Small offices run their servers and tills on a 1 kVA tower UPS that lasts a few minutes at full load. Some need longer. They want an external battery pack that stands beside the UPS, looks like its twin and plugs in with a link cable. A further pack must be able to plug into the first.

The charger and inverter are in the UPS, whose own 36 V lead-acid battery will lie in parallel with the pack. The user must be able to cut the pack's battery off from every outlet by hand. A short on the battery leads, inside or outside the case, must be cut off before it starts a fire. Batteries age within a few years, so a fitter with a screwdriver must be able to change any one without lifting out another, using types that any dealer stocks.

| Need | Target or limit |
|---|---|
| Volume | 3,000 a year |
| Works cost, batteries included | 180 dollars; tooling 60,000 dollars in all |
| UPS draw | up to 35 A, cut-off at 31.5 V |
| UPS charger | up to 2.1 A, float 40.5 to 41.4 V |
| Runtime at full load, pack alone | at least 4 min |
| Case, to match the UPS | 145 wide, 216 high, 400 mm deep; front 213 high, flat over the middle 105, sides falling back 8 |
| Parts outside the case | 20 mm behind, 2 mm a side |
| Link plug | two-pole, 50 A, 36.5 x 16 mm; 70 N to push home |
| Mass | 12 kg at most |
| Transport in carton | 3 g in any direction |
| Surroundings | indoors, 0 to 40 °C |
| Openings | closed to a 12 mm test finger |
| Battery gas | vented to IEC 62485-2 |
| Exposed metal panels | earthed, 0.1 ohm at most |

## Design

**Which battery the charger accepts**

The float range of 40.5 to 41.4 V is 2.25 to 2.30 V on each of 18 lead-acid cells. Three sealed 12 V blocks in series give exactly that. Lithium iron phosphate would be lighter, but it needs a board that balances the cells and passes 35 A, and it would share a load with a lead-acid string of a different voltage curve. The cost aim rules it out.

I take the common 7 Ah block: 151 x 65 x 94 mm, 2.1 kg, with 6.35 mm tabs. Three hold 36 x 7 = 252 Wh. At this rate they give far less than their rated charge; at a steady 35 A, I expect only about 3 minutes from ordinary blocks. They weigh 6.3 kg, which leaves 5.7 kg for the rest. I size the current path for 35 A. At 3 g each block pushes with 2.1 x 9.81 x 3 = 62 N.

**Three blocks in a case 145 wide**

In single file the blocks need 453 mm of a 400 mm case. Set crosswise, they need 151 mm of 145. Laid on their sides and stacked, they are 195 mm high and would just fit, but the lowest comes out last, which the brief forbids.

So two stand abreast in front and one behind, all upright. The pair takes 130 mm of the 137.2 between the base's flanges. The third is centred, which leaves a lane of 36 mm on each side. Sockets and breaker stand at x 52, beside the rear block's way out, so every block lifts straight up.

**Where the string is cut**

A fuse alone can't be switched off by hand, so a 40 A, 80 V DC breaker sits in the rear panel. Both sockets hang on its load stud. If the second socket were fed ahead of the breaker, it would stay live from this pack's own battery with the breaker off.

The breaker doesn't see a short between the battery leads ahead of it. A 40 A strip fuse does that, and its place matters. At the plus end, a short from the lead between the second and third blocks to the minus lead would bypass it. I put it between the first and second blocks, where such a short must pass through it. With an estimated 25 milliohms a block and 12 in leads, fuse and breaker, a dead short draws 38.4 / 0.087 = 440 A. The power leads are 6 mm² silicone wire, good for 54 A.

**Holding blocks whose size varies**

If screws clamped the blocks directly, a tall block would be crushed and a short one would rattle. Instead a steel channel, the hold-down, seats metal to metal on two cheeks beside the rear block and presses each block through foam. The foam is 5 mm thick and squeezed to 3.4, so it still grips a block 1 mm under size. A 50 x 30 mm pad at about 30 kPa gives 45 N.

The hold-down reaches forward over the front pair. At 3 g upward, 124 N acts 82 mm ahead of the front screws. On a section modulus of about 219 mm³ that is 46 MPa of bending stress in 1.5 mm galvanised sheet, and more close to the screws. A tongue of the partition stands through it, so that it can't slide onto the tabs when unscrewed.

Fore and aft, two 2 mm steel angles stop the blocks, with a partition between the bays. Their tops flare by 25 degrees and wedge a block against its pad as it is lowered. The rear stop is slotted to suit the block's length. A folded polycarbonate film separates the front terminals from the steel.

**A steel case with one moulding**

A moulded shell of this size would take much of the tooling money and still need steel to hold 6.3 kg. Base, front plate, partition, cheeks, top rail, rear panel and stops are therefore cut and bent without dies of their own, mostly from 1.0 to 2.0 mm galvanised sheet. Flanges stiffen them and carry clinch nuts. Sixteen blind rivets of one size join the bay; heads beside blocks and cover lie in pressed cups.

Two pieces earn a costly tool. The front has facets and 323 hexagonal holes, so it is moulded in flame-retardant ABS, in one cavity. The cover has legs of 209 mm either side of a 141 mm top. On a press brake the first leg would foul an ordinary punch while the second is folded, so a die forms both at once.

The cover lies 2 mm inside the front's rim. With washers its screw heads stand 2.8 mm off it, so only 0.8 mm shows past the front.

**Plugging in without prying**

The sockets lie along a 2 mm bracket. If its screws stood beside the sockets, each plug would pry at it. Its three fingers turn inward and are screwed to the rear panel at x 51, with the plugs' line at x 52. The rear panel is 1.5 mm thick because it takes this push. A sliding shutter covers the lower socket until a further pack is connected. It is of 1 mm polycarbonate, because a painted steel one that slides would have no sure contact with earth.

**Air without a fan**

At 35 A, leads, fuse and breaker lose 35² x 0.012 = 15 W and the blocks about 92 W. Even over five minutes that would be 32 kJ, or about 6 K in the blocks' mass. I leave out a fan, if the test at 40 °C bears that out.

Gas sets the openings. For 18 cells of 7 Ah at 8 mA/Ah, the standard's flow is 0.05 x 18 x 8 x 7 / 1000 = 0.05 m³/h, which needs 28 x 0.05 = 1.4 cm². Air enters the grille and passes under the front plate. The narrowest place, over the front stop's foot, is 92 x 5.7 mm, or 5.2 cm². The 22 slots in the rear panel give 11.7 cm².

**What is bought**

Blocks, breaker, sockets, fuse with its covered holder, insulated minus post, lugs, clips, feet and all fasteners are stock items.

**Building it dead until the end**

1. Clinch the nuts and studs; rivet cheeks, partition, front plate and front stop into the base. Push in the feet.
2. Hook on the bezel and screw it from inside. Set the rear stop.
3. Wire the rear panel on the bench, cap its live studs, screw it on and fit the earth lead.
4. Stick on the pads; set in the film and the blocks.
5. Screw down the hold-down with its fuse already bolted up, and snap on the fuse's cover. No spanner is used after this.
6. Push on the insulated receptacles, the fuse's last. Fit top rail and cover.

**Check against the brief**

- Volume and cost: not costed; the pack at 3,000 a year, and the mould with the cover's die, must be priced against 180 and 60,000 dollars before release. Stock blocks, die-free brackets and a single mould serve both, but high-rate blocks, more fuses, the flaps and the earth lead in the carton raise the works cost.
- UPS draw: to be tested; breaker and fuse are 40 A, sockets 50 A. The battery tabs bear 35 A only for a short discharge.
- Charger: voltage met, 2.25 to 2.30 V a cell. Its current, 2.1 / 7 = 0.3 A per Ah, is right at the usual limit; the chosen block's data sheet must allow it, and this float at 40 °C.
- Runtime: probably missed at a steady 35 A, with about 3 minutes expected; to be tested, also at 0 °C. High-rate blocks of the same size last longer. The pack must be built with a type whose data sheet shows at least 4 minutes at 35 A down to the cut-off, after taking off what it loses at 0 °C; whether dealers stock one within the mass below must still be checked. Mass and 3 g loads then rise and must be worked out again for the type chosen.
- Case and front: met, 145 x 216 x 400 mm; front 213 high, 105 flat, sides back 20 x tan 22° = 8.1 mm.
- Outside the case: met, 14.5 mm behind as the breaker's handle passes its middle, 0.8 mm a side.
- Link plug: mates by size; the 70 N push, and a hand leaning on a plug, are to be tested. A further pack plugs into the lower socket: met, and the UPS draws at most 35 A from socket to socket against 50. What flows between packs of unequal charge is to be tested.
- Mass: met only with ordinary blocks. With these the parts add up to about 10.4 kg. Without blocks that is 10.4 - 6.3 = 4.1 kg. I allow 0.3 kg for the added fuses and flaps, so the high-rate blocks may weigh at most (12 - 4.1 - 0.3) / 3 = 2.5 kg each, and the finished pack must be weighed.
- Transport at 3 g: to be tested. I estimate 137 MPa in the base near the rear stop, which leaves soft sheet little margin before it yields. A dropped carton is far harsher and could bend the hold-down. A 2.5 kg block pushes with 74 N instead of 62, and its pad with 45, so the base then sees 137 x (74 + 45) / (62 + 45) = 152 MPa. So it is of S250GD sheet, which bears 250 / 152 = 1.6 times that stress. Drop tests must show what cushions the carton needs to spare the hold-down.
- Surroundings: not shown. 40 + 6 = 46 °C is close to the 50 °C that such blocks usually bear in discharge; to be tested at 40 °C.
- Openings: met except at an open socket; grille holes are 5.4 mm across flats and vents 3.5 mm wide. In an open socket a fingertip may touch the contacts, at 42 V at most. Both sockets need flaps, cut from plastic sheet, that spring shut behind a drawn plug, in place of the shutter; how they fit into the 20 mm behind must be worked out.
- Gas: openings met, 5.2 cm² against 1.4. But the standard keeps sparks 28.8 x ∛(8 x 7) = 110 mm from the blocks' vents, and breaker, fuse and sockets stand nearer. Breaker and fuse must be shown to be sealed against gas, or be moved; the sockets, which can spark as a plug is drawn, must be walled off from the blocks or moved.
- Earth: partly missed. Toothed washers cut through the coat at the cover's screws, which is to be tested, and the shutter is plastic. The link plug has no earth pole, so a green-yellow lead of 4 mm², 1 m long with M4 ring lugs, must be packed in the carton; it isn't in the model yet. It adds 0.0175 x 1 / 4 = 0.004 ohm and is fitted before the link cable, from the bolt in the rear panel to the UPS. The bolt also has room for a further pack's lead. Which earthed screw of the UPS takes the other end must still be agreed with its maker.
- Hand cut-off: met for this pack's battery, by opening its plus side. Another source plugged in keeps the sockets live.
- Shorts: partly missed. A short across blocks on one side of the fuse isn't cleared; sleeves, clips and film guard against it. A lasting overload shared by several packs is left to the UPS's own fuse. Each block must get its own 40 A fuse right at one tab, and the upper socket's plus lead another, which caps what several packs feed together. Where their holders fit without barring a block's way out must be worked out. The model below doesn't have these fuses, the flaps or the high-rate blocks yet. All three hold up its release, as do the pricing, the sparks near the vents, the carton's cushions and the earthed screw on the UPS.
- Battery change: met with ordinary blocks, with 16 screws and no other block lifted; open for high-rate ones until dealers are known to stock them.

About 100 N on the cover's side would dent it. This stays open: the buyer must say what push it has to bear, which may call for thicker sheet. Its upper front corners are tucked in, with a screw on each side 34 mm below the top.

design.py (build123d, millimetres) builds the pieces and their assembly, and ends with product, the parts list, where each made piece names the folder of its shop programs. Its other words: bodies: what moves as one, the first standing still; joins: how the copies of a body hold; joints: a tree, each at 0 in the pose drawn; after: joints that move first; holds_by: the pair that keeps a setting, or hand, or load; stops: copies that meet at the end of a range; order: each copy with the way it comes from, and how far; show: about six seconds of the product at work; set: formed after fitting; comes_out: pulls right out; yearly: how many are made in a year; spec: the ratings, loads, sizes and flows of such a product; tools: tool points with their payload; harnesses: wires and cables with their ends, holds and runs, cut to length. Part 1 of 2:

FILE: design.py
"""External tower battery pack for a 1 kVA UPS: 36 V, 7 Ah, three sealed lead-acid blocks."""

from math import cos, isclose, radians, sin, tan

from build123d import *
from build123d.topology import topo_explore_connected_faces


# ---------------------------------------------------------------- sizes

WIDTH = 145
HEIGHT = 216
DEPTH = 400

# Bezel
BEZEL_H = 213
BEZEL_Z = HEIGHT - BEZEL_H / 2
BEZEL_D = 25
BEZEL_CORNER_R = 2.5
BEZEL_EDGE_R = 1.2
FACE_W = 105  # flat between the two facets
FACET_ANGLE = 22
CREASE_R = 4
WALL = 2.5
INNER_CORNER_R, INNER_EDGE_R = 1.5, 0.6
DRAFT = 1.5
LIP, LIP_PLAY = 3, 0.6  # the lip laps over the cover
RIB_T, RIB_H, RIB_DRAFT = 1.4, 6, 0.5
ROOT_R = 0.5  # at the roots of ribs and bosses
RIB_X, RIB_ZS = 46, (156, 190)
BOSS_D, BOSS_X, BOSS_ZS = 6.4, 60, (40, 190)
PILOT_D = 2.4  # for 2.9 tapping screws
HOOK_T, HOOK_X, HOOK_Z, HOOK_H = 1.8, 56, 16, 6
HOOK_L, HOOK_BARB, HOOK_LEAD_IN, HOOK_PLAY = 4, 2.5, 0.6, 0.2
HOOK_SLOT = (3, 10)

# Honeycomb grille
GRILLE_Z = 82
HEX_PITCH = 6.1
HEX_AF = 5.4
HEX_COLUMNS, HEX_ROWS = 15, 22  # every second column has one hole fewer
HEX_DEPTH, HEX_DRAFT = 4, 1  # the webs are deeper than the wall, to bear a finger
HEX_MOUTH, MOUTH_DRAFT = 1, 8  # each hole narrows to the mould's shut-off, and widens again toward the ejector side

# Sheet metal
SHEET, COVER_T, BRACKET_T, BEND_R = 1.0, 0.8, 1.2, 1.0
CORNER_R = 3  # free corners that hands and leads meet
NOTCH_R = 2  # inside corners that carry load
RELIEF, BRACKET_RELIEF = 2.5, 3  # a flange stands this far out from the edge beside it
FLANGE, SCREW_IN = 15, 9  # width of a flange, and its screw line from the outer face
CLINCH_HOLE, STUD_HOLE = {3: 4.2, 4: 5.4}, 4  # for self-clinching nuts and M4 studs
CLEAR = {3: 3.4, 4: 4.5, 5: 5.5}  # ISO 273 medium
WIDE_HOLE = 4  # for M3, where bends or shrinkage lie between the holes
RIVET_D, RIVET_HOLE = 3.2, 3.3

# Case
CASE_INSET = 2  # the cover lies this far inside the bezel's rim
FRONT_Y = BEZEL_D - LIP
MID_Y = (FRONT_Y + DEPTH) / 2
REAR_T, REAR_RELIEF = 1.5, 3.5  # the rear panel is thicker, as it takes the push on a plug
REAR_Y = DEPTH - REAR_T  # inner face of the rear panel
COVER_X = WIDTH / 2 - CASE_INSET
COVER_Z = HEIGHT - CASE_INSET
COAT = 0.1  # room for the powder coat inside the cover
FRAME_X = COVER_X - COVER_T - COAT
FRAME_Z = COVER_Z - COVER_T
BASE_Z = HEIGHT - BEZEL_H + CASE_INSET
FLOOR_Z = BASE_Z + SHEET
BASE_TOP = BASE_Z + 20
AIR_SLOT_Z = 14.5  # under the front plate, behind the lowest holes
AIR_SLOT_W, FRONT_RIVET_XS = 92, (51.5, 61.5)
SIDE_FLANGE_ZS = (BASE_TOP + SHEET, 195)  # they end low, so that the cover's legs can spring over them
COVER_SCREW_ZS, COVER_SCREW_Y = (19, 180), 220  # the middle screw stands just behind the partition
COVER_CHAMFER = 2  # its four free corners
PANEL_SCREW_XS = (-50, 0, 50)
RAIL_W, RAIL_H = 28, 10
RAIL_Y, RAIL_FLANGE_Y = 26, 43  # its web starts behind the bezel's lip, its flanges behind the front plate's
RAIL_CUP_H = 3  # sinks the front screw's head under the cover
FRONT_TOP, FRONT_TOP_FLANGE = FRAME_Z - SHEET - RAIL_CUP_H, 19  # the cover's edge passes over this flange
FOOT_X, FOOT_SPAN = 46, 278
DIMPLE_D, DIMPLE_H = 20, 1.5
FOOT_D, FOOT_HOLE, FOOT_BARB, FOOT_HEAD = 18, 6, 0.7, 1.3
FOOT_TAPER, FOOT_R = 1, 1
FOOT_H = BASE_Z - DIMPLE_H

# Battery block, 12 V 7 Ah, with F2 tabs (6.35 x 0.8 quick-connect)
BLOCK_L, BLOCK_W, BLOCK_H = 151, 65, 94
BLOCK_R, LID_R, LID_Z, SEAM_Z, SEAM = 2.5, 0.8, 92.5, 80, 0.5
VALVE_COVER = ((53, 36), (24, 4))  # its width, and where it starts from the terminal end
VALVE_COVER_END, VALVE_COVER_R, TAB_SEAL = 147, 2, 12
TAB_W, TAB_T, TAB_L = 6.35, 0.8, 10
TAB_LEAD_IN, DETENT_D, DETENT_IN, TAB_ENGAGED = 1, 1.7, 4, 7  # from the tip; the receptacle snaps into the hole
TAB_X, TAB_Y, TAB_Z, TAB_ROOT = 22.5, 11, 100, 87

# Battery bay: two blocks abreast, one behind
FOAM, GAP = 5, 3.4  # a pad as cut and as squeezed; it still grips a block that is 1 under size
PAD, SIDE_PAD, PAD_R = (50, 30), (40, 14), 2
PAD_Z = 29  # in line with the stops; a block passes the pad's top edge before it meets their flare
SIDE_PAD_YS, SIDE_PAD_Z = (76, 156), 17
FILM, FILM_H, FILM_SIDE = 0.5, 116, 136  # its sides lead the blocks past the side pads
BAY_Y = 44  # face of the front stop
BAY_PLAY, WING_PLAY = 0.8, 1  # a side; they take blocks that are 1 over size
PAIR_X = BLOCK_W / 2
PAIR_Y = BAY_Y + FILM
PAIR_SIDE = PAIR_X + BLOCK_W / 2
PARTITION_Y = PAIR_Y + BLOCK_L + GAP
PARTITION_BACK = PARTITION_Y + BRACKET_T
STOP_Y = PARTITION_BACK + GAP + BLOCK_L
GUIDE_X = BLOCK_W / 2 + BAY_PLAY  # faces beside the rear block
WING_X = PAIR_SIDE + WING_PLAY + BRACKET_T
WING_ZS = (32, 84)
PARTITION_Z = 96  # top of the web
TONGUE_W, TONGUE_Z, TONGUE_SLOT = 30, 113, (32, 3)  # keeps the unscrewed hold-down from sliding onto the tabs
TONGUE_Y = PARTITION_Y + BRACKET_T / 2
CUP_D, CUP_H, CUP_ZS = 8, 2, (23, 83)  # cups that sink rivet heads clear of blocks and cover
EAR_X, EAR_Z, EAR_W = FRAME_X - SHEET - CUP_H, 16.5, 15  # the partition's ears lie on cups in the base's flanges
WEB_X = EAR_X - BRACKET_RELIEF
PARTITION_FOOT_X, PARTITION_RIVET_X = 35, 50  # inner edge and rivet of its feet
HOLE_IN = 8.5  # from the outer face of partition or cheek to the holes in its flanges
CHANNEL_L, CHANNEL_W, CHANNEL_H, CHANNEL_Y = 190, 112, 16, 203  # the hold-down
CHANNEL_T, CHANNEL_R = 1.5, 1.5  # thicker, as it overhangs the front blocks
CHANNEL_Z = FLOOR_Z + BLOCK_H + GAP + FILM
TROUGH_Z = CHANNEL_Z + CHANNEL_T
SEAT_D, SEAT_H = 11, 1  # its dimples reach through the liner and seat on the cheeks
SEAT_Z = CHANNEL_Z - SEAT_H
SEAT_HOLE = 5  # wide, as four bends lie between the two rows
TOP_PAD_Y = 67  # from the hold-down's middle
CHEEK_L, CHEEK_FOOT_L, CHEEK_FLANGE, CHEEK_RELIEF = 93, 80, 16, 4.5
CHEEK_X, CHEEK_Y = GUIDE_X + HOLE_IN, PARTITION_BACK + CUP_H  # line of its screws and rivets, and its front face
CHEEK_SCREW_YS, CHEEK_RIVET_YS = (16, 84), (22, 85)  # from its front face
CHEEK_FRONT_ZS = (16, 91)  # the front flange ends well under the seat, so that no notch lies at the screw
CHEEK_MIDDLE = (CHEEK_Y + CHEEK_L / 2, (FLOOR_Z + SEAT_Z) / 2)
CHEEK_WINDOW = (54, 52, 8)  # long, high, corner
LINER_L, LINER_END = CHANNEL_L + 2 * (BEND_R + FILM), 8  # its ends turn up past the height of the tabs
LINER_HOLE, LINER_SLOT = 15, (34, 5, 1)  # round the seats and the tongue
CLIP_BASE, CLIP_H, CLIP_L = (16, 16, 2), 11, 8
CLIP_BORE, CLIP_WALL, CLIP_MOUTH = 6, 1.2, 4
STOP_T, STOP_R, STOP_H = 2, 2, 20  # both stops; their faces reach this high over the floor
FLARE_L, FLARE_ANGLE = 10, 25  # their tops lean away, and wedge a block against its pad as it is lowered
FRONT_STOP_FOOT = 19.5
STOP_W, STOP_FOOT = 60, 25  # the rear stop
STOP_STUD_X, STOP_STUD_IN, STOP_STUD_L, STOP_SLOT = 16, 14, 8, 9

# Rear panel
VENT_W, VENT_H, VENT_PITCH, VENTS = 3.5, 16, 7, 11
VENT_X, VENT_ZS = -14, (102, 187)
PORT_X = 52  # breaker, sockets and their leads stand beside the rear block's way out
EARTH_X, EARTH_Z, EARTH_STUD_Y, EARTH_STUD_L = -50, 70, 310, 12

# Breaker: one pole, hydraulic-magnetic, panel mounting
BREAKER_W, BREAKER_H, BREAKER_D, BREAKER_R = 19, 63.5, 47, 1.5
BREAKER_Z = 170
BREAKER_BOSS_H, BREAKER_BOSS, BREAKER_PLAY = 36.5, 3, 0.5
BREAKER_WINDOW = (BREAKER_W + BREAKER_PLAY, BREAKER_BOSS_H + BREAKER_PLAY, 0.5)  # wide, high, corner
BREAKER_SCREWS, BREAKER_STUDS, INSERT_L = 52.4, 49, 6
STUD_L, STUD_SHOULDER, STUD_SHOULDER_D = 11, 4, 10
CAP_D, CAP_H, CAP_WALL, CAP_GRIP = 11.5, 11, 1.2, 0.6
HANDLE_W, HANDLE_T, HANDLE_L, HANDLE_HUB = 12, 5, 21, 7
HANDLE_PIVOT, HANDLE_THROW, HANDLE_PLAY = 5, 60, 0.1

# Sockets: two-pole 50 A forklift connector, alike halves
SOCKET_W, SOCKET_L, SOCKET_T, SOCKET_LAP = 36.5, 48, 16, 14.7
SOCKET_HOOD, POLE_PITCH, SOCKET_PORT = 1.6, 16, 10
SOCKET_R, SOCKET_PORT_R = 1.5, 2
SOCKET_HOLES, SOCKET_HOLE_D = (21, 40), 3.6  # from the nose
CONTACT_W, CONTACT_T, CONTACT_IN, BARREL_D, BARREL_L = 7, 1.8, 3, 7.5, 20
NOSE_L, NOSE_H = 4, 0.4  # the contact's dome, which rides over its mate's
LEAF_W, LEAF_T, LEAF_ROOT = 6, 0.6, 6
KEY_W, KEY_H, KEY_PLAY = 3, 1.5, 0.2
SOCKET_ZS = (102, 48)  # to the UPS, to the next pack
SOCKET_Y = DEPTH - 0.5
WINDOW_PLAY = 1.5
SOCKET_WINDOW = (SOCKET_T + WINDOW_PLAY, SOCKET_W + WINDOW_PLAY, 2)  # wide, high, corner
BRACKET_X, BRACKET_Y = PORT_X + SOCKET_T / 2, SOCKET_Y - SOCKET_L
BRACKET_Z, BRACKET_H = sum(SOCKET_ZS) / 2, 92
FINGER_W, FINGER_PITCH, SPINE_W = 16, SOCKET_ZS[0] - SOCKET_ZS[1], 28
MOUNT_T, MOUNT_R, MOUNT_RELIEF = 2, 2, 6.5  # the socket bracket is thicker, as it takes the push on a plug
FINGER_L, FINGER_SCREW_IN = 18, 11
FINGER_ZS = [BRACKET_Z + n * FINGER_PITCH for n in (-1, 0, 1)]
ARM_L, ARM_H, ARM_TIE_IN = 51, 18, 12  # the bracket's tie arm
TIE_HOLE, TIE_PITCH = 5.4, 10  # a tie passes round the bar between two holes
ARM_TIE_Y = BRACKET_Y - ARM_L + ARM_TIE_IN
# front edge and height of the spine, of the sockets' seat and of the arm
BRACKET_STEPS = ((REAR_Y - SPINE_W, 2 * FINGER_PITCH + FINGER_W), (BRACKET_Y, BRACKET_H), (BRACKET_Y - ARM_L, ARM_H))
SHUTTER_W, SHUTTER_H, SHUTTER_LAP = 74, 42, 11
SHUTTER_TRAVEL, SHUTTER_GRIP = 21, (30, 8)
SHUTTER_SLOTS = ((3, -12), (-21, 12))  # staggered along the slide, so that it can't cock
SHUTTER_SLOT = (SHUTTER_TRAVEL + 3.1, 3.6)  # its ends stop on the M3 screws
SHUTTER_X = PORT_X + SHUTTER_LAP - SHUTTER_W / 2

# Insulated junction post, M5, that joins the three minus leads
POST_Z = 140
POST_BASE, POST_SCREWS = (40, 16, 8), 30
POST_D, POST_H = 14, 12

# Covered fuse holder: strip holder 30 (M5), on the hold-down
HOLDER_Y = 155
HOLDER_L, HOLDER_W, HOLDER_H, HOLDER_R = 70, 22, 6, 3
HOLDER_HOLES, HOLDER_STUD_L = 60, 15
HOOD_L, HOOD_H, HOOD_WALL, HOOD_PLAY = 48, 24, 1.2, 0.1  # its snap-on cover
HOOD_SKIRT, HOOD_BARB, HOOD_PORT = 4, (16, 0.5, 1.2), (8, 18)
FUSE_PITCH = 30
FUSE_L, FUSE_W, FUSE_T, FUSE_R = 42, 12, 0.8, 2
FUSE_BODY, FUSE_BODY_R, FUSE_DROP = (16, 12.4, 7), 0.8, 2
JUMPER_CLIPS, MINUS_CLIPS = ((-44, HOLDER_Y), (-TAB_X, 260)), ((44, HOLDER_Y), (10, 275))

# Standard parts
TIP_CHAMFER = 0.12  # of a thread, in diameters
PAN = {3: (5.6, 2.4), 4: (8, 3.1), 2.9: (5.5, 2.4)}  # head: across, high
HEXAGON_AF = {4: 7, 5: 8}
NUT_H, BOLT_HEAD_H = {4: 3.2, 5: 4.7}, {4: 2.8}
RIVET_HEAD, RIVET_BULB, RIVET_STEM = (6.4, 1), (4.8, 3), 1.9  # across, high
CLINCH_BODY, CLINCH_SHANK = {3: (6.3, 1.5), 4: (7.9, 2)}, 0.9  # across, high
WASHER = {4: (4.3, 9, 0.8), 5: (5.3, 10, 1)}  # bore, across, thick
SPRING_WASHER = (5.3, 11, 1.2)  # DIN 6796: conical, 1.55 high when free, here drawn flat by its nut
WAVE_WASHER = (3.2, 7, 0.5)  # DIN 137, here drawn flat by its screw
TOOTHED_WASHER, COVER_WASHER, TEETH, TOOTH_GAP = (4.3, 8, 0.5), (3.2, 6, 0.4), 11, (2, 0.6)  # DIN 6797 A
LUG_T, LUG_BARREL = 1, (5.6, 7)  # DIN 46234 ring lug for 4 to 6 mm2
LUG_D, LUG_L = {4: 8, 5: 10}, {4: 14, 5: 15}  # across the ring, and from its middle to the barrel's end
LUG_SLEEVE_D, LUG_SLEEVE_L, LUG_MOUTH = 6.6, 12, 21  # DIN 46237: the same with an insulated funnel
LUG_AXIS = LUG_BARREL[0] / 2 + 0.1

# ---------------------------------------------------------------- helpers

ON = (Align.CENTER, Align.CENTER, Align.MIN)
UNDER = (Align.CENTER, Align.CENTER, Align.MAX)
SIDES = (-1, 1)
UP, DOWN, FORE, AFT, LEFT, RIGHT = (0, 0, 1), (0, 0, -1), (0, -1, 0), (0, 1, 0), (-1, 0, 0), (1, 0, 0)
BEHIND = Plane((0, 0, 0), x_dir=LEFT, z_dir=AFT)


def facing(way, x, y, z):
    """A place whose z axis points that way."""
    return Plane((x, y, z), x_dir=AFT if way[0] else RIGHT, z_dir=way).location


def raised(places, by):
    return [place * Pos(0, 0, by) for place in places]


def opposite(screws, grip):
    """Places of the nuts into which these screws clamp the thickness grip."""
    return [place * Rot(180, 0, 0) for place in raised(screws, -grip)]


def on_side(side, places):
    return [place for place in places if side * place.position.X > 0]


def folded(path, t=SHEET, r=BEND_R):
    """The section of a sheet that lies to the left of a path, bent at its corners."""
    points = [Vector(*p) for p in path]
    ways = [(b - a).normalized() for a, b in zip(points, points[1:])]
    lefts = [Vector(), *(Vector(-way.Y, way.X) * t for way in ways), Vector()]
    backs = [p + (a + b) / (1 + a.dot(b) / t**2) for p, a, b in zip(points, lefts, lefts[1:])]
    with BuildSketch() as section:
        Polygon(*points, *backs[::-1], align=None)
        for point, back, a, b in zip(points[1:], backs[1:], ways, ways[1:]):
            outside, inside = (point, back) if a.cross(b).Z > 0 else (back, point)
            fillet(section.vertices().sort_by_distance(inside)[0], r)
            fillet(section.vertices().sort_by_distance(outside)[0], r + t)
    return section.sketch


def round_corners(piece, axis, *ends, t=SHEET):
    """Round the free corners of the flanges that end at these places along the axis."""
    across = piece.edges().filter_by(GeomType.LINE).filter_by(lambda edge: isclose(edge.length, t))
    fillet([edge for end in ends for edge in across.filter_by_position(axis, end - t / 4, end + t / 4)], CORNER_R)


def round_notches(piece, t):
    """Round the inside corners of a blank."""
    across = piece.edges().filter_by(GeomType.LINE).filter_by(lambda edge: isclose(edge.length, t))
    fillet([edge for edge in across if is_sharp(edge) and edge.is_interior], NOTCH_R)


def is_sharp(edge):
    normals = [Face(face).normal_at(edge @ 0.5) for face in topo_explore_connected_faces(edge)]
    return normals[0].get_angle(normals[-1]) > 10


def round_roots(edges):
    """Round the sharp inside corners among these edges of a moulding."""
    fillet([edge for edge in edges if is_sharp(edge) and edge.is_interior], ROOT_R)


def pierce(places, d):
    """Round holes in the sheet under each screw or rivet head."""
    with Locations(*raised(places, -SHEET)):
        Cylinder(d / 2, 6 * SHEET, mode=Mode.SUBTRACT)


def clinch(places, d):
    """Holes for the clinch nuts that stand at these places."""
    pierce(places, CLINCH_HOLE[d])


def dimple(places, d, high, t=SHEET):
    """Round embosses whose flat outer faces lie at these places; the sheet lies high above them."""
    for face, mode in ((places, Mode.ADD), (raised(places, t), Mode.SUBTRACT)):
        with Locations(*face):
            Cone(d / 2, d / 2 + high, high, align=ON, mode=mode)


# ---------------------------------------------------------------- places of the fastenings

END_YS = (FRONT_Y + SCREW_IN, DEPTH - SCREW_IN)
COVER_LOW_SCREWS = [facing((s, 0, 0), s * COVER_X, y, COVER_SCREW_ZS[0]) for s in SIDES for y in (END_YS[0], COVER_SCREW_Y, END_YS[1])]
COVER_FRONT_SCREWS, COVER_REAR_SCREWS = ([facing((s, 0, 0), s * COVER_X, y, COVER_SCREW_ZS[1]) for s in SIDES] for y in END_YS)
COVER_SCREWS = COVER_LOW_SCREWS + COVER_FRONT_SCREWS + COVER_REAR_SCREWS
BEZEL_SCREWS = [facing(AFT, s * BOSS_X, FRONT_Y + SHEET, z) for s in SIDES for z in BOSS_ZS]
FRONT_RIVETS = [Pos(s * x, (FRONT_Y + BAY_Y) / 2, FLOOR_Z + SHEET + STOP_T) for s in SIDES for x in FRONT_RIVET_XS]
PARTITION_RIVETS = [Pos(s * PARTITION_RIVET_X, PARTITION_Y + HOLE_IN, FLOOR_Z + BRACKET_T) for s in SIDES]
EAR_RIVETS = [facing((s, 0, 0), s * (EAR_X + SHEET), PARTITION_Y + HOLE_IN, EAR_Z) for s in SIDES]
CHEEK_RIVETS = [Pos(s * CHEEK_X, CHEEK_Y + y, FLOOR_Z + BRACKET_T) for s in SIDES for y in CHEEK_RIVET_YS]
CUP_RIVETS = [facing(AFT, s * CHEEK_X, CHEEK_Y + BRACKET_T, z) for s in SIDES for z in CUP_ZS]
PANEL_SCREWS = [facing(DOWN, x, END_YS[1], BASE_Z) for x in PANEL_SCREW_XS]
RAIL_FRONT_SCREW, RAIL_REAR_SCREW = Pos(0, RAIL_Y + SCREW_IN, FRONT_TOP + SHEET), facing(AFT, 0, DEPTH, FRAME_Z - SCREW_IN)
BAY_SCREWS = [Pos(s * CHEEK_X, CHEEK_Y + y, SEAT_Z + CHANNEL_T) for s in SIDES for y in CHEEK_SCREW_YS]
HOLDER_STUDS = [Pos(s * HOLDER_HOLES / 2, HOLDER_Y, TROUGH_Z) for s in SIDES]
STOP_STUDS = [Pos(s * STOP_STUD_X, STOP_Y + STOP_STUD_IN, FLOOR_Z) for s in SIDES]
FEET = [Pos(s * FOOT_X, MID_Y + e * FOOT_SPAN / 2, FOOT_H) for s in SIDES for e in SIDES]
BREAKER_FIXINGS = [facing(AFT, PORT_X, DEPTH, BREAKER_Z + s * BREAKER_SCREWS / 2) for s in SIDES]
BRACKET_FIXINGS = [facing(AFT, BRACKET_X + MOUNT_T - FINGER_SCREW_IN, DEPTH, z) for z in FINGER_ZS]
TIE_HOLES = [facing(LEFT, BRACKET_X, ARM_TIE_Y + s * TIE_PITCH / 2, BRACKET_Z) for s in SIDES]
SOCKET_SCREWS = [facing(LEFT, PORT_X - SOCKET_T / 2, SOCKET_Y - y, z) for z in SOCKET_ZS for y in SOCKET_HOLES]
SHUTTER_FIXINGS = [facing(AFT, SHUTTER_X + x - SHUTTER_TRAVEL / 2, DEPTH + SHEET, SOCKET_ZS[1] - down) for x, down in SHUTTER_SLOTS]
POST_FIXINGS = [facing(AFT, s * POST_SCREWS / 2, DEPTH, POST_Z) for s in SIDES]
EARTH_OUTSIDE = facing(AFT, EARTH_X, DEPTH, EARTH_Z)
EARTH_INSIDE = facing(FORE, EARTH_X, REAR_Y, EARTH_Z)
EARTH_FLOOR = Pos(EARTH_X, EARTH_STUD_Y, FLOOR_Z)
BASE_NUTS = opposite(COVER_LOW_SCREWS, COVER_T + COAT + SHEET)
FRONT_NUTS = opposite(COVER_FRONT_SCREWS, COVER_T + COAT + SHEET) + opposite([RAIL_FRONT_SCREW], 2 * SHEET)
REAR_NUTS = opposite(COVER_REAR_SCREWS, COVER_T + COAT + REAR_T) + opposite(PANEL_SCREWS + SHUTTER_FIXINGS, SHEET + REAR_T)
RAIL_NUTS = opposite([RAIL_REAR_SCREW], REAR_T + SHEET)
FINGER_NUTS = opposite(BRACKET_FIXINGS, REAR_T + MOUNT_T)
SOCKET_NUTS = opposite(SOCKET_SCREWS, SOCKET_T + MOUNT_T)
CHEEK_NUTS = opposite(BAY_SCREWS, CHANNEL_T + BRACKET_T)
M3_NUTS = {"Base-1": BASE_NUTS, "Front plate-1": FRONT_NUTS, "Rear panel-1": REAR_NUTS, "Top rail-1": RAIL_NUTS, "Socket bracket-1": SOCKET_NUTS}
M4_NUTS = {"Left cheek-1": on_side(-1, CHEEK_NUTS), "Right cheek-1": on_side(1, CHEEK_NUTS), "Socket bracket-1": FINGER_NUTS}

# ---------------------------------------------------------------- bezel


def facet_plan(inset):
    """Seen from above: all that lies inset or more behind the flat face and its two facets."""
    x = FACE_W / 2 - inset * tan(radians(FACET_ANGLE / 2))
    y = inset + (WIDTH - x) * tan(radians(FACET_ANGLE))
    with BuildSketch() as plan:
        Polygon((-x, inset), (x, inset), (WIDTH, y), (-WIDTH, y), align=None)
        fillet(plan.vertices().group_by(Axis.Y)[0], CREASE_R - inset)
    return plan.sketch


def bezel_body(inset, corner_r, edge_r):
    """The bezel's outer form, or with inset the room inside it."""
    with BuildPart() as body:
        with BuildSketch(Plane.XZ.offset(-BEZEL_D)):
            with Locations((0, BEZEL_Z)):
                RectangleRounded(WIDTH - 2 * inset, BEZEL_H - 2 * inset, corner_r)
        extrude(amount=BEZEL_D + 1, taper=DRAFT)
        extrude(facet_plan(inset), amount=2 * HEIGHT, mode=Mode.INTERSECT)
        front = body.faces().filter_by(lambda face: face.normal_at().Y < -0.5)
        rims = [edge for face in front for edge in face.edges()]
        fillet([edge for edge in rims if rims.count(edge) == 1], edge_r)
    return body.part


def bezel_shell():
    with BuildPart() as shell:
        add(bezel_body(0, BEZEL_CORNER_R, BEZEL_EDGE_R))
        add(bezel_body(WALL, INNER_CORNER_R, INNER_EDGE_R), mode=Mode.SUBTRACT)
        # rebate for the cover, open below
        with BuildSketch(Plane.XZ.offset(-BEZEL_D)):
            RectangleRounded(2 * (COVER_X + LIP_PLAY), COVER_Z + LIP_PLAY, BEND_R, align=(Align.CENTER, Align.MIN))
        extrude(amount=LIP, taper=DRAFT, mode=Mode.SUBTRACT)
    return shell.part


def bezel_hook():
    """A web on the bottom wall whose nose hangs in a slot of the front plate."""
    root, top, catch = HEIGHT - BEZEL_H + WALL / 2, HOOK_Z + HOOK_H, FRONT_Y + SHEET + HOOK_PLAY
    tip, slope = FRONT_Y + HOOK_L, tan(radians(DRAFT))
    with BuildPart() as hook:
        with BuildSketch(Plane.YZ):
            Polygon((0, root), (FRONT_Y, root), (FRONT_Y, HOOK_Z), (catch, HOOK_Z), (catch + HOOK_LEAD_IN, HOOK_Z - HOOK_BARB),
                    (tip, HOOK_Z - HOOK_BARB + HOOK_LEAD_IN), (tip, top), (0, top + tip * slope), align=None)
        extrude(amount=HOOK_T, both=True)
        with BuildSketch():
            Trapezoid(HOOK_T, tip, 90 - RIB_DRAFT, align=(Align.CENTER, Align.MIN))
        extrude(amount=HEIGHT, mode=Mode.INTERSECT)
    return hook.part


def grille_pin():
    waist = HEX_AF / 2 - HEX_MOUTH * tan(radians(MOUTH_DRAFT))
    with BuildPart() as pin:
        for depth, r in ((0, HEX_AF / 2), (HEX_MOUTH, waist), (HEX_MOUTH + HEX_DEPTH, waist + HEX_DEPTH * tan(radians(HEX_DRAFT)))):
            with BuildSketch(Plane.XY.offset(depth)):
                RegularPolygon(r, 6, major_radius=False)
        loft(ruled=True)
    return pin.part


def grille_holes():
    holes = []
    for column in range(HEX_COLUMNS):
        x, rows = (column - HEX_COLUMNS // 2) * HEX_PITCH * cos(radians(30)), HEX_ROWS - column % 2
        holes += [facing(AFT, x, 0, GRILLE_Z + (row - (rows - 1) / 2) * HEX_PITCH) for row in range(rows)]
    return holes


def grille_backing():
    """The deep field in which the holes lie; its rim follows them, one web wide."""
    with BuildPart() as backing:
        with BuildSketch(BEHIND):
            with Locations(*[(hole.position.X, hole.position.Z) for hole in grille_holes()]):
                RegularPolygon(HEX_PITCH - HEX_AF / 2 + HEX_DEPTH * tan(radians(HEX_DRAFT)), 6, major_radius=False)
        extrude(amount=HEX_DEPTH, taper=HEX_DRAFT)
    return backing.part


def make_bezel():
    with BuildPart() as bezel:
        # ribs round the grille and to the bosses
        with BuildSketch(BEHIND):
            with Locations(*[(s * RIB_X, BEZEL_Z) for s in SIDES]):
                Rectangle(RIB_T, BEZEL_H - 1.5 * WALL)
        extrude(amount=WALL + RIB_H, taper=RIB_DRAFT)
        with BuildSketch(BEHIND):
            with Locations(*[(0, z) for z in RIB_ZS]):
                Rectangle(WIDTH - 2 * WALL, RIB_T)
            with Locations(*[(s * (RIB_X + BOSS_X) / 2, BOSS_ZS[0]) for s in SIDES]):
                Rectangle(BOSS_X - RIB_X, RIB_T)
        extrude(amount=WALL + RIB_H, taper=RIB_DRAFT)
        # screw bosses and hooks
        with BuildSketch(BEHIND):
            with Locations(*[(s * BOSS_X, z) for s in SIDES for z in BOSS_ZS]):
                Circle(BOSS_D / 2)
        extrude(amount=FRONT_Y, taper=RIB_DRAFT)
        hook = bezel_hook()
        with Locations(*[(s * HOOK_X, 0) for s in SIDES]):
            add(hook)
        extrude(facet_plan(WALL / 2), amount=HEIGHT, mode=Mode.INTERSECT)
        add(bezel_shell())
        round_roots(bezel.edges().filter_by_position(Axis.Y, 0, FRONT_Y - WALL))
        # pilot holes, cored down to the wall
        deep = FRONT_Y - WALL - (BOSS_X + PILOT_D / 2 - FACE_W / 2) * tan(radians(FACET_ANGLE))
        with Locations(*raised(BEZEL_SCREWS, -SHEET)):
            Cone(PILOT_D / 2 - deep * tan(radians(RIB_DRAFT)), PILOT_D / 2, deep, align=UNDER, mode=Mode.SUBTRACT)
        # honeycomb grille
        add(grille_backing())
        pin = grille_pin()
        with Locations(*grille_holes()):
            add(pin, mode=Mode.SUBTRACT)
    return bezel.part


# ---------------------------------------------------------------- case


def make_base():
    """Channel with four foot dimples and two rivet cups; its floor is shut under the blocks."""
    with BuildPart() as base:
        section = folded([(-FRAME_X, BASE_TOP), (-FRAME_X, BASE_Z), (FRAME_X, BASE_Z), (FRAME_X, BASE_TOP)])
        extrude(Plane.XZ.offset(-DEPTH) * section, amount=DEPTH - FRONT_Y)
        round_corners(base, Axis.Z, BASE_TOP)
        dimple(FEET, DIMPLE_D, DIMPLE_H)
        dimple(raised(EAR_RIVETS, -SHEET), CUP_D, CUP_H)
        pierce(FEET, FOOT_HOLE)
        clinch(BASE_NUTS, 3)
        pierce(FRONT_RIVETS + PARTITION_RIVETS + CHEEK_RIVETS + EAR_RIVETS, RIVET_HOLE)
        pierce(PANEL_SCREWS, CLEAR[3])
        pierce([EARTH_FLOOR, *STOP_STUDS], STUD_HOLE)
    return base.part


def make_front_plate():
    """Plain flanged wall behind the grille; air passes under it, between its two feet."""
    edge, half = FRONT_Y + FLANGE, FRAME_X - RELIEF
    with BuildPart() as plate:
        wall = folded([(FRONT_Y + FRONT_TOP_FLANGE, FRONT_TOP), (FRONT_Y, FRONT_TOP), (FRONT_Y, AIR_SLOT_Z)])
        extrude(Plane.YZ * wall, amount=half, both=True)
        # side flanges and feet
        sides = folded([(-FRAME_X, edge), (-FRAME_X, FRONT_Y), (FRAME_X, FRONT_Y), (FRAME_X, edge)])
        extrude(Plane.XY.offset(SIDE_FLANGE_ZS[0]) * sides, amount=SIDE_FLANGE_ZS[1] - SIDE_FLANGE_ZS[0])
        foot = folded([(FRONT_Y, AIR_SLOT_Z), (FRONT_Y, FLOOR_Z), (BAY_Y, FLOOR_Z)])
        for x in (-half, AIR_SLOT_W / 2):
            extrude(Plane.YZ.offset(x) * foot, amount=half - AIR_SLOT_W / 2)
        round_corners(plate, Axis.Y, edge, FRONT_Y + FRONT_TOP_FLANGE, BAY_Y)
        with Locations(*[(s * HOOK_X, FRONT_Y, HOOK_Z) for s in SIDES]):
            Box(HOOK_SLOT[0], 4 * SHEET, HOOK_SLOT[1], align=ON, mode=Mode.SUBTRACT)
        clinch(FRONT_NUTS, 3)
        pierce(BEZEL_SCREWS, WIDE_HOLE)
        pierce(FRONT_RIVETS, RIVET_HOLE)
    return plate.part


def make_rear_panel():
    """Flanged panel with vents and the windows of breaker and sockets."""
    edge = DEPTH - FLANGE
    with BuildPart() as panel:
        wall = folded([(edge, FLOOR_Z), (DEPTH, FLOOR_Z), (DEPTH, FRAME_Z), (edge, FRAME_Z)], REAR_T)
        extrude(Plane.YZ * wall, amount=FRAME_X - REAR_RELIEF, both=True)
        sides = folded([(FRAME_X, edge), (FRAME_X, DEPTH), (-FRAME_X, DEPTH), (-FRAME_X, edge)], REAR_T)
        extrude(Plane.XY.offset(SIDE_FLANGE_ZS[0]) * sides, amount=SIDE_FLANGE_ZS[1] - SIDE_FLANGE_ZS[0])
        # the top rail lies flush in a gap of the top flange
        with Locations((0, DEPTH, FRAME_Z)):
            Box(RAIL_W + 2 * SHEET, 2 * FLANGE, 2 * REAR_RELIEF, mode=Mode.SUBTRACT)
        round_corners(panel, Axis.Y, edge, t=REAR_T)
        with BuildSketch(Plane.XZ.offset(-DEPTH)):
            with Locations(*[(VENT_X, z) for z in VENT_ZS]):
                with GridLocations(VENT_PITCH, 0, VENTS, 1):
                    SlotOverall(VENT_H, VENT_W, rotation=90)
            with Locations(*[(PORT_X, z) for z in SOCKET_ZS]):
                RectangleRounded(*SOCKET_WINDOW)
            with Locations((PORT_X, BREAKER_Z)):
                RectangleRounded(*BREAKER_WINDOW)
        extrude(amount=REAR_T, mode=Mode.SUBTRACT)
        clinch(REAR_NUTS, 3)
        pierce(BREAKER_FIXINGS + POST_FIXINGS, CLEAR[3])
        pierce([RAIL_REAR_SCREW], WIDE_HOLE)
        pierce([EARTH_OUTSIDE, *BRACKET_FIXINGS], CLEAR[4])
    return panel.part


def make_top_rail():
    """Channel that ties the end panels and carries the cover home; it is screwed from above and behind, and lifts straight off."""
    half = RAIL_W / 2
    with BuildPart() as rail:
        section = folded([(half, FRAME_Z - RAIL_H), (half, FRAME_Z), (-half, FRAME_Z), (-half, FRAME_Z - RAIL_H)])
        extrude(Plane.XZ.offset(RELIEF - REAR_Y) * section, amount=REAR_Y - RELIEF - RAIL_FLANGE_Y)
        extrude(Plane.YZ * folded([(REAR_Y, FRAME_Z - FLANGE), (REAR_Y, FRAME_Z), (RAIL_Y, FRAME_Z)]), amount=half - RELIEF, both=True)
        round_corners(rail, Axis.Z, FRAME_Z - RAIL_H, FRAME_Z - FLANGE)
        round_corners(rail, Axis.Y, RAIL_Y)
        dimple(raised([RAIL_FRONT_SCREW], -SHEET), CUP_D, RAIL_CUP_H)
        pierce([RAIL_FRONT_SCREW], WIDE_HOLE)
        clinch(RAIL_NUTS, 3)
    return rail.part


def make_cover():
    """Inverted U that tucks under the bezel's lip."""
    with BuildPart() as cover:
        section = folded([(COVER_X, BASE_Z), (COVER_X, COVER_Z), (-COVER_X, COVER_Z), (-COVER_X, BASE_Z)], COVER_T)
        extrude(Plane.XZ.offset(-DEPTH) * section, amount=DEPTH - FRONT_Y)
        chamfer(cover.edges().filter_by(Axis.X).group_by(Axis.Z)[0], COVER_CHAMFER)
        pierce(COVER_SCREWS, WIDE_HOLE)
    return cover.part


def make_foot():
    """Push-in rubber foot for a 6 mm hole in 1 mm sheet."""
    r, neck = FOOT_D / 2, FOOT_HOLE / 2
    with BuildPart() as foot:
        with BuildSketch(Plane.XZ) as half:
            Polygon((0, -FOOT_H), (r - FOOT_TAPER, -FOOT_H), (r, 0), (neck, 0), (neck, SHEET), (neck + FOOT_BARB, SHEET),
                    (neck - FOOT_BARB, SHEET + FOOT_HEAD), (0, SHEET + FOOT_HEAD), align=None)
            fillet(half.vertices().sort_by_distance((r, -FOOT_H))[0], FOOT_R)
        revolve(axis=Axis.Z)
    return foot.part


# ---------------------------------------------------------------- battery bay


def make_partition():
    """Cross wall between the bays: its wings hold the front blocks, its ears tie the base's flanges, its tongue locates the hold-down."""
    edge, tip, low = PARTITION_Y + FLANGE, PARTITION_BACK - FLANGE, EAR_Z - EAR_W / 2
    with BuildPart() as partition:
        with Locations((0, TONGUE_Y, low)):
            Box(2 * WEB_X, BRACKET_T, PARTITION_Z - low, align=ON)
            round_corners(partition, Axis.Z, PARTITION_Z, t=BRACKET_T)
            Box(TONGUE_W, BRACKET_T, TONGUE_Z - low, align=ON)
        wings = folded([(WING_X, tip), (WING_X, PARTITION_BACK), (-WING_X, PARTITION_BACK), (-WING_X, tip)], BRACKET_T)
        extrude(Plane.XY.offset(WING_ZS[0]) * wings, amount=WING_ZS[1] - WING_ZS[0])
        ears = folded([(-EAR_X, edge), (-EAR_X, PARTITION_Y), (EAR_X, PARTITION_Y), (EAR_X, edge)], BRACKET_T)
        extrude(Plane.XY.offset(low) * ears, amount=EAR_W)
        foot = folded([(PARTITION_Y, low), (PARTITION_Y, FLOOR_Z), (edge, FLOOR_Z)], BRACKET_T)
        for x in (-WEB_X, PARTITION_FOOT_X):
            extrude(Plane.YZ.offset(x) * foot, amount=WEB_X - PARTITION_FOOT_X)
        round_corners(partition, Axis.Y, edge, tip, t=BRACKET_T)
        round_corners(partition, Axis.Z, TONGUE_Z, t=BRACKET_T)
        dimple(opposite(CUP_RIVETS, BRACKET_T), CUP_D, CUP_H, BRACKET_T)
        pierce(PARTITION_RIVETS + EAR_RIVETS + CUP_RIVETS, RIVET_HOLE)
    return partition.part


def make_right_cheek():
    """Flanged wall that guides the rear block, braces the partition and seats the hold-down; air passes its window."""
    edge, low = GUIDE_X + CHEEK_FLANGE, FLOOR_Z + CHEEK_RELIEF
    end = Plane.XZ.offset(-CHEEK_Y - CHEEK_L)
    with BuildPart() as cheek:
        extrude(end * folded([(edge, SEAT_Z), (GUIDE_X, SEAT_Z), (GUIDE_X, low)], BRACKET_T), amount=CHEEK_L - CHEEK_RELIEF)
        extrude(end * folded([(GUIDE_X, low), (GUIDE_X, FLOOR_Z), (edge, FLOOR_Z)], BRACKET_T), amount=CHEEK_FOOT_L)
        front = folded([(GUIDE_X, CHEEK_Y + CHEEK_RELIEF), (GUIDE_X, CHEEK_Y), (edge, CHEEK_Y)], BRACKET_T)
        extrude(Plane.XY.offset(CHEEK_FRONT_ZS[0]) * front, amount=CHEEK_FRONT_ZS[1] - CHEEK_FRONT_ZS[0])
        round_corners(cheek, Axis.X, edge, t=BRACKET_T)
        fillet(cheek.edges().filter_by(Axis.X).sort_by_distance((GUIDE_X, CHEEK_Y, low))[0], CORNER_R)
        round_notches(cheek, BRACKET_T)
        with BuildSketch(Plane.YZ.offset(GUIDE_X)):
            with Locations(CHEEK_MIDDLE):
                RectangleRounded(*CHEEK_WINDOW)
        extrude(amount=BRACKET_T, mode=Mode.SUBTRACT)
        clinch(on_side(1, CHEEK_NUTS), 4)
        pierce(on_side(1, CHEEK_RIVETS + CUP_RIVETS), RIVET_HOLE)
    return cheek.part


def make_left_cheek():
    """Mirror image of the right cheek."""
    with BuildPart() as cheek:
        mirror(make_right_cheek(), about=Plane.YZ)
    return cheek.part


def make_hold_down():
    """Channel over all three blocks; its trough carries the fuse holder and the lead clips."""
    half, top = CHANNEL_W / 2, CHANNEL_Z + CHANNEL_H
    with BuildPart() as channel:
        section = folded([(-half, top), (-half, CHANNEL_Z), (half, CHANNEL_Z), (half, top)], CHANNEL_T, CHANNEL_R)
        extrude(Plane.XZ.offset(-CHANNEL_Y) * section, amount=CHANNEL_L / 2, both=True)
        round_corners(channel, Axis.Z, top, t=CHANNEL_T)
        dimple(raised(BAY_SCREWS, -CHANNEL_T), SEAT_D, SEAT_H, CHANNEL_T)
        with BuildSketch(Plane.XY.offset(CHANNEL_Z)):
            with Locations((0, TONGUE_Y)):
                SlotOverall(*TONGUE_SLOT)
        extrude(amount=CHANNEL_T, mode=Mode.SUBTRACT)
        pierce(BAY_SCREWS, SEAT_HOLE)
        pierce(HOLDER_STUDS, STUD_HOLE)
    return channel.part


def flared_angle(width, high, foot):
    """A block's stop: its face stands at y = 0, its foot and its flared top point to +y."""
    tip = Vector(0, high) + Vector(0, FLARE_L).rotate(Axis.Z, -FLARE_ANGLE)
    with BuildPart() as angle:
        extrude(Plane.YZ * folded([tip, (0, high), (0, 0), (foot, 0)], STOP_T, STOP_R), amount=width / 2, both=True)
        round_corners(angle, Axis.Z, tip.Y, t=STOP_T)
        round_corners(angle, Axis.Y, foot, t=STOP_T)
    return angle.part


def make_front_stop():
    angle = flared_angle(2 * (FRAME_X - RELIEF), STOP_H - SHEET, FRONT_STOP_FOOT)
    with BuildPart() as stop:
        with Locations((0, BAY_Y, FLOOR_Z + SHEET)):
            add(angle, rotation=(0, 0, 180))
        pierce(FRONT_RIVETS, RIVET_HOLE)
    return stop.part


def make_rear_stop():
    """Slotted angle, set to the rear block's length."""
    with BuildPart() as stop:
        add(flared_angle(STOP_W, STOP_H, STOP_FOOT))
        with BuildSketch():
            with Locations(*[(s * STOP_STUD_X, STOP_STUD_IN) for s in SIDES]):
                SlotOverall(STOP_SLOT, CLEAR[4], rotation=90)
        extrude(amount=STOP_T, mode=Mode.SUBTRACT)
    return stop.part


def make_insulating_sheet():
    """Film folded round the terminal end and the sides of the front blocks."""
    x = PAIR_SIDE + FILM
    with BuildPart() as sheet:
        extrude(folded([(-x, FILM_SIDE), (-x, 0), (x, 0), (x, FILM_SIDE)], FILM), amount=FILM_H)
        round_corners(sheet, Axis.Y, FILM_SIDE, t=FILM)
    return sheet.part


def make_lead_liner():
    """Self-adhesive film that keeps tabs and leads off the hold-down's underside and cut ends."""
    front, rear, low = CHANNEL_Y - LINER_L / 2, CHANNEL_Y + LINER_L / 2, CHANNEL_Z - FILM
    with BuildPart() as liner:
        section = folded([(front, low + LINER_END), (front, low), (rear, low), (rear, low + LINER_END)], FILM)
        extrude(Plane.YZ * section, amount=CHANNEL_W / 2, both=True)
        round_corners(liner, Axis.Z, low + LINER_END, t=FILM)
        with BuildSketch(Plane.XY.offset(low)):
            with Locations((0, TONGUE_Y)):
                RectangleRounded(*LINER_SLOT)
        extrude(amount=FILM, mode=Mode.SUBTRACT)
        pierce(BAY_SCREWS, LINER_HOLE)
    return liner.part


def make_lead_clip():
    """Self-adhesive nylon clip; a sleeved lead snaps in from above and pulls out by hand."""
    with BuildPart() as clip:
        Box(*CLIP_BASE, align=ON)
        fillet(clip.edges().filter_by(Axis.Z), PAD_R)
        with BuildSketch(Plane.XZ):
            Rectangle(2 * CLIP_WALL, CLIP_H, align=(Align.CENTER, Align.MIN))
            with Locations((0, CLIP_H)):
                Circle(CLIP_BORE / 2 + CLIP_WALL)
                Circle(CLIP_BORE / 2, mode=Mode.SUBTRACT)
                Rectangle(CLIP_MOUTH, CLIP_BORE, align=(Align.CENTER, Align.MIN), mode=Mode.SUBTRACT)
        extrude(amount=CLIP_L / 2, both=True)
    return clip.part


def foam_pad(length, width):
    """As cut: it reaches into its neighbour by as much as it is squeezed."""
    with BuildPart() as pad:
        with BuildSketch():
            RectangleRounded(length, width, PAD_R)
        extrude(amount=FOAM)
    return pad.part


def make_pad():
    """Soft self-adhesive foam (30 kPa as squeezed) between the blocks and what holds them."""
    return foam_pad(*PAD)


def make_side_pad():
    """Foam between the base's flange and the insulating sheet; it presses the front blocks against each other."""
    return foam_pad(*SIDE_PAD)


def make_battery_block():
    """Box, bonded lid and valve cover; the origin lies under the terminal end."""
    from_end = (Align.CENTER, Align.MIN)
    with BuildPart() as block:
        with BuildSketch() as plan:
            RectangleRounded(BLOCK_W, BLOCK_L, BLOCK_R, align=from_end)
        extrude(amount=LID_Z)
        fillet(block.edges().group_by(Axis.Z)[-1], LID_R)
        with BuildSketch(Plane.XY.offset(SEAM_Z)):
            add(plan.sketch)
            offset(amount=-SEAM, mode=Mode.SUBTRACT)
        extrude(amount=SEAM, mode=Mode.SUBTRACT)
        with BuildSketch(Plane.XY.offset(LID_Z)):
            for width, start in VALVE_COVER:
                with Locations((0, start)):
                    RectangleRounded(width, VALVE_COVER_END - start, VALVE_COVER_R, align=from_end)
        extrude(amount=BLOCK_H - LID_Z)
        # resin seals round the tabs
        with Locations(*[(s * TAB_X, TAB_Y, LID_Z) for s in SIDES]):
            Box(TAB_SEAL, TAB_SEAL, SEAM, align=UNDER, mode=Mode.SUBTRACT)
            Box(TAB_W, TAB_T, LID_Z - TAB_ROOT, align=(Align.CENTER, Align.MIN, Align.MAX), mode=Mode.SUBTRACT)
    return block.part

def make_battery_tab():
    """F2 quick-connect tab, 6.35 x 0.8."""
    with BuildPart() as tab:
        extrude(Plane.YZ * folded([(TAB_L, TAB_Z), (0, TAB_Z), (0, TAB_ROOT)], TAB_T, TAB_T), amount=TAB_W / 2, both=True)
        chamfer(tab.edges().filter_by(Axis.Z).group_by(Axis.Y)[-1], TAB_LEAD_IN)
        with Locations((0, TAB_L - DETENT_IN, TAB_Z)):
            Cylinder(DETENT_D / 2, TAB_T, align=UNDER, mode=Mode.SUBTRACT)
    return tab.part


# ---------------------------------------------------------------- sockets, breaker, fuse


def make_socket_bracket():
    """Carries both sockets on three fingers, screwed in line with the plugs; the lower plus lead is tied to its arm."""
    back, edge = BRACKET_X + MOUNT_T, REAR_Y - MOUNT_RELIEF
    with BuildPart() as bracket:
        with BuildSketch(Plane.YZ.offset(BRACKET_X)):
            with Locations((edge, BRACKET_Z)):
                for y, high in BRACKET_STEPS:
                    Rectangle(edge - y, high, align=(Align.MAX, Align.CENTER))
        extrude(amount=MOUNT_T)
        finger = folded([(back, edge), (back, REAR_Y), (back - FINGER_L, REAR_Y)], MOUNT_T, MOUNT_R)
        for z in FINGER_ZS:
            extrude(Plane.XY.offset(z) * finger, amount=FINGER_W / 2, both=True)
        round_corners(bracket, Axis.X, back - FINGER_L, t=MOUNT_T)
        shoulders = [(BRACKET_X, y, BRACKET_Z + s * high / 2) for y, high in BRACKET_STEPS for s in SIDES]
        fillet([bracket.edges().filter_by(Axis.X).sort_by_distance(shoulder)[0] for shoulder in shoulders], CORNER_R)
        round_notches(bracket, MOUNT_T)
        pierce(TIE_HOLES, TIE_HOLE)
        clinch(SOCKET_NUTS, 3)
        clinch(FINGER_NUTS, 4)
    return bracket.part


def make_shutter():
    """Captive blanking plate over the lower socket, with a finger grip."""
    x = -SHUTTER_W / 2 - RELIEF
    with BuildPart() as shutter:
        with BuildSketch():
            RectangleRounded(SHUTTER_W, SHUTTER_H, CORNER_R)
            with Locations(*SHUTTER_SLOTS):
                SlotOverall(*SHUTTER_SLOT, mode=Mode.SUBTRACT)
        extrude(amount=SHEET)
        extrude(Plane.XZ * folded([(x, SHUTTER_GRIP[1]), (x, 0), (-SHUTTER_W / 2, 0)]), amount=SHUTTER_GRIP[0] / 2, both=True)
        round_corners(shutter, Axis.Z, SHUTTER_GRIP[1])
    return shutter.part


def make_socket():
    """Housing of a 50 A forklift plug: its tongue enters the hood of a like one. Nose at z = 0."""
    inside = (SOCKET_T / 2 - SOCKET_HOOD, SOCKET_W - 2 * SOCKET_HOOD)
    to_left, to_right = (Align.MAX, Align.CENTER), (Align.MIN, Align.CENTER)
    with BuildPart() as socket:
        with BuildSketch():
            RectangleRounded(SOCKET_T, SOCKET_W, SOCKET_R)
        extrude(amount=SOCKET_L)
        # hood with its key, and tongue with the keyway
        with BuildSketch():
            Rectangle(SOCKET_T / 2, SOCKET_W, align=to_left)
            Rectangle(inside[0] - KEY_PLAY / 2, inside[1] - KEY_PLAY, align=to_left, mode=Mode.SUBTRACT)
            Rectangle(*inside, align=to_right)
            with Locations((inside[0], 0)):
                Rectangle(KEY_H, KEY_W, align=to_left, mode=Mode.SUBTRACT)
            with Locations((-inside[0], 0)):
                Rectangle(KEY_H + KEY_PLAY, KEY_W + KEY_PLAY, align=to_right)
        extrude(amount=SOCKET_LAP, mode=Mode.SUBTRACT)
        # channels in which contacts and springs give way
        with BuildSketch():
            with GridLocations(0, POLE_PITCH, 1, 2):
                Rectangle(2 * CONTACT_T, SOCKET_PORT, align=to_left)
        extrude(amount=SOCKET_L - BARREL_L, mode=Mode.SUBTRACT)
        # wire ports and fixing holes
        with BuildSketch(Plane.XY.offset(SOCKET_L)):
            with GridLocations(0, POLE_PITCH, 1, 2):
                RectangleRounded(SOCKET_PORT, SOCKET_PORT, SOCKET_PORT_R)
        extrude(amount=-BARREL_L, mode=Mode.SUBTRACT)
        with Locations(*[facing(RIGHT, 0, 0, z) for z in SOCKET_HOLES]):
            Cylinder(SOCKET_HOLE_D / 2, SOCKET_T, mode=Mode.SUBTRACT)
    return socket.part


def make_socket_contact():
    """Silver-plated blade with a domed nose and a crimp barrel."""
    root = SOCKET_L - BARREL_L
    tip, crest, heel = (-CONTACT_T / 2, CONTACT_IN), (NOSE_H, CONTACT_IN + 0.6 * NOSE_L), (0, CONTACT_IN + NOSE_L)
    with BuildPart() as contact:
        with BuildSketch(Plane.XZ):
            with BuildLine():
                Polyline(heel, (0, root), (-CONTACT_T, root), (-CONTACT_T, CONTACT_IN), tip)
                ThreePointArc(tip, crest, heel)
            make_face()
        extrude(amount=CONTACT_W / 2, both=True)
        with Locations((0, 0, SOCKET_L)):
            Cylinder(BARREL_D / 2, BARREL_L, align=UNDER)
    return contact.part


def make_socket_spring():
    """Leaf on the channel's floor; its tip backs the contact's nose."""
    root, floor, under_blade = SOCKET_L - BARREL_L, -2 * CONTACT_T, -CONTACT_T - LEAF_T
    back = [(floor, root), (floor, root - LEAF_ROOT), (under_blade, CONTACT_IN + NOSE_L), (under_blade, CONTACT_IN)]
    with BuildPart() as spring:
        with BuildSketch(Plane.XZ):
            Polygon(*back, *[(x + LEAF_T, z) for x, z in back[::-1]], align=None)
        extrude(amount=LEAF_W / 2, both=True)
    return spring.part


def make_breaker():
    """Case of the breaker; z = 0 lies on the panel's inner face."""
    lean = radians(HANDLE_THROW / 2)
    apex = HANDLE_PIVOT + HANDLE_T / 2 / sin(lean)
    with BuildPart() as breaker:
        Box(BREAKER_W, BREAKER_H, BREAKER_D, align=ON)
        fillet(breaker.edges().filter_by(Axis.X), BREAKER_R)
        Box(BREAKER_W, BREAKER_BOSS_H, BREAKER_BOSS, align=UNDER)
        # the handle's pocket, whose flanks are its stops
        with BuildSketch(Plane.YZ):
            with Locations((0, HANDLE_PIVOT)):
                Circle(HANDLE_HUB + HANDLE_PLAY)
            Polygon((0, apex), *[(s * HANDLE_L * sin(lean), apex - HANDLE_L * cos(lean)) for s in SIDES], align=None)
        extrude(amount=HANDLE_W / 2 + HANDLE_PLAY, both=True, mode=Mode.SUBTRACT)
        with GridLocations(0, BREAKER_SCREWS, 1, 2):
            Cylinder(3 / 2, INSERT_L, align=ON, mode=Mode.SUBTRACT)
    return breaker.part


def make_breaker_handle():
    with BuildPart() as handle:
        with BuildSketch(Plane.YZ):
            Circle(HANDLE_HUB)
            RectangleRounded(HANDLE_T, HANDLE_L, BREAKER_R, align=(Align.CENTER, Align.MAX))
        extrude(amount=HANDLE_W / 2, both=True)
    return handle.part


def terminal_stud():
    """M5 stud of the breaker, the fuse holder and the junction post; z = 0 lies on its shoulder."""
    with BuildPart() as stud:
        Cylinder(STUD_SHOULDER_D / 2, STUD_SHOULDER, align=UNDER)
        Cylinder(5 / 2, STUD_L, align=ON)
        chamfer(stud.edges().sort_by(Axis.Z)[-1], TIP_CHAMFER * 5)
    return stud.part


def make_stud_cap():
    """Soft cap, pushed over the nut of a live stud."""
    with BuildPart() as cap:
        Cylinder(CAP_D / 2, CAP_H, align=ON)
        fillet(cap.edges().sort_by(Axis.Z)[-1], 2 * CAP_WALL)
        with BuildSketch():
            RegularPolygon((HEXAGON_AF[5] - CAP_GRIP) / 2, 6, major_radius=False)
        extrude(amount=NUT_H[5], mode=Mode.SUBTRACT)
        Cylinder(CLEAR[5] / 2, CAP_H - CAP_WALL, align=ON, mode=Mode.SUBTRACT)
    return cap.part
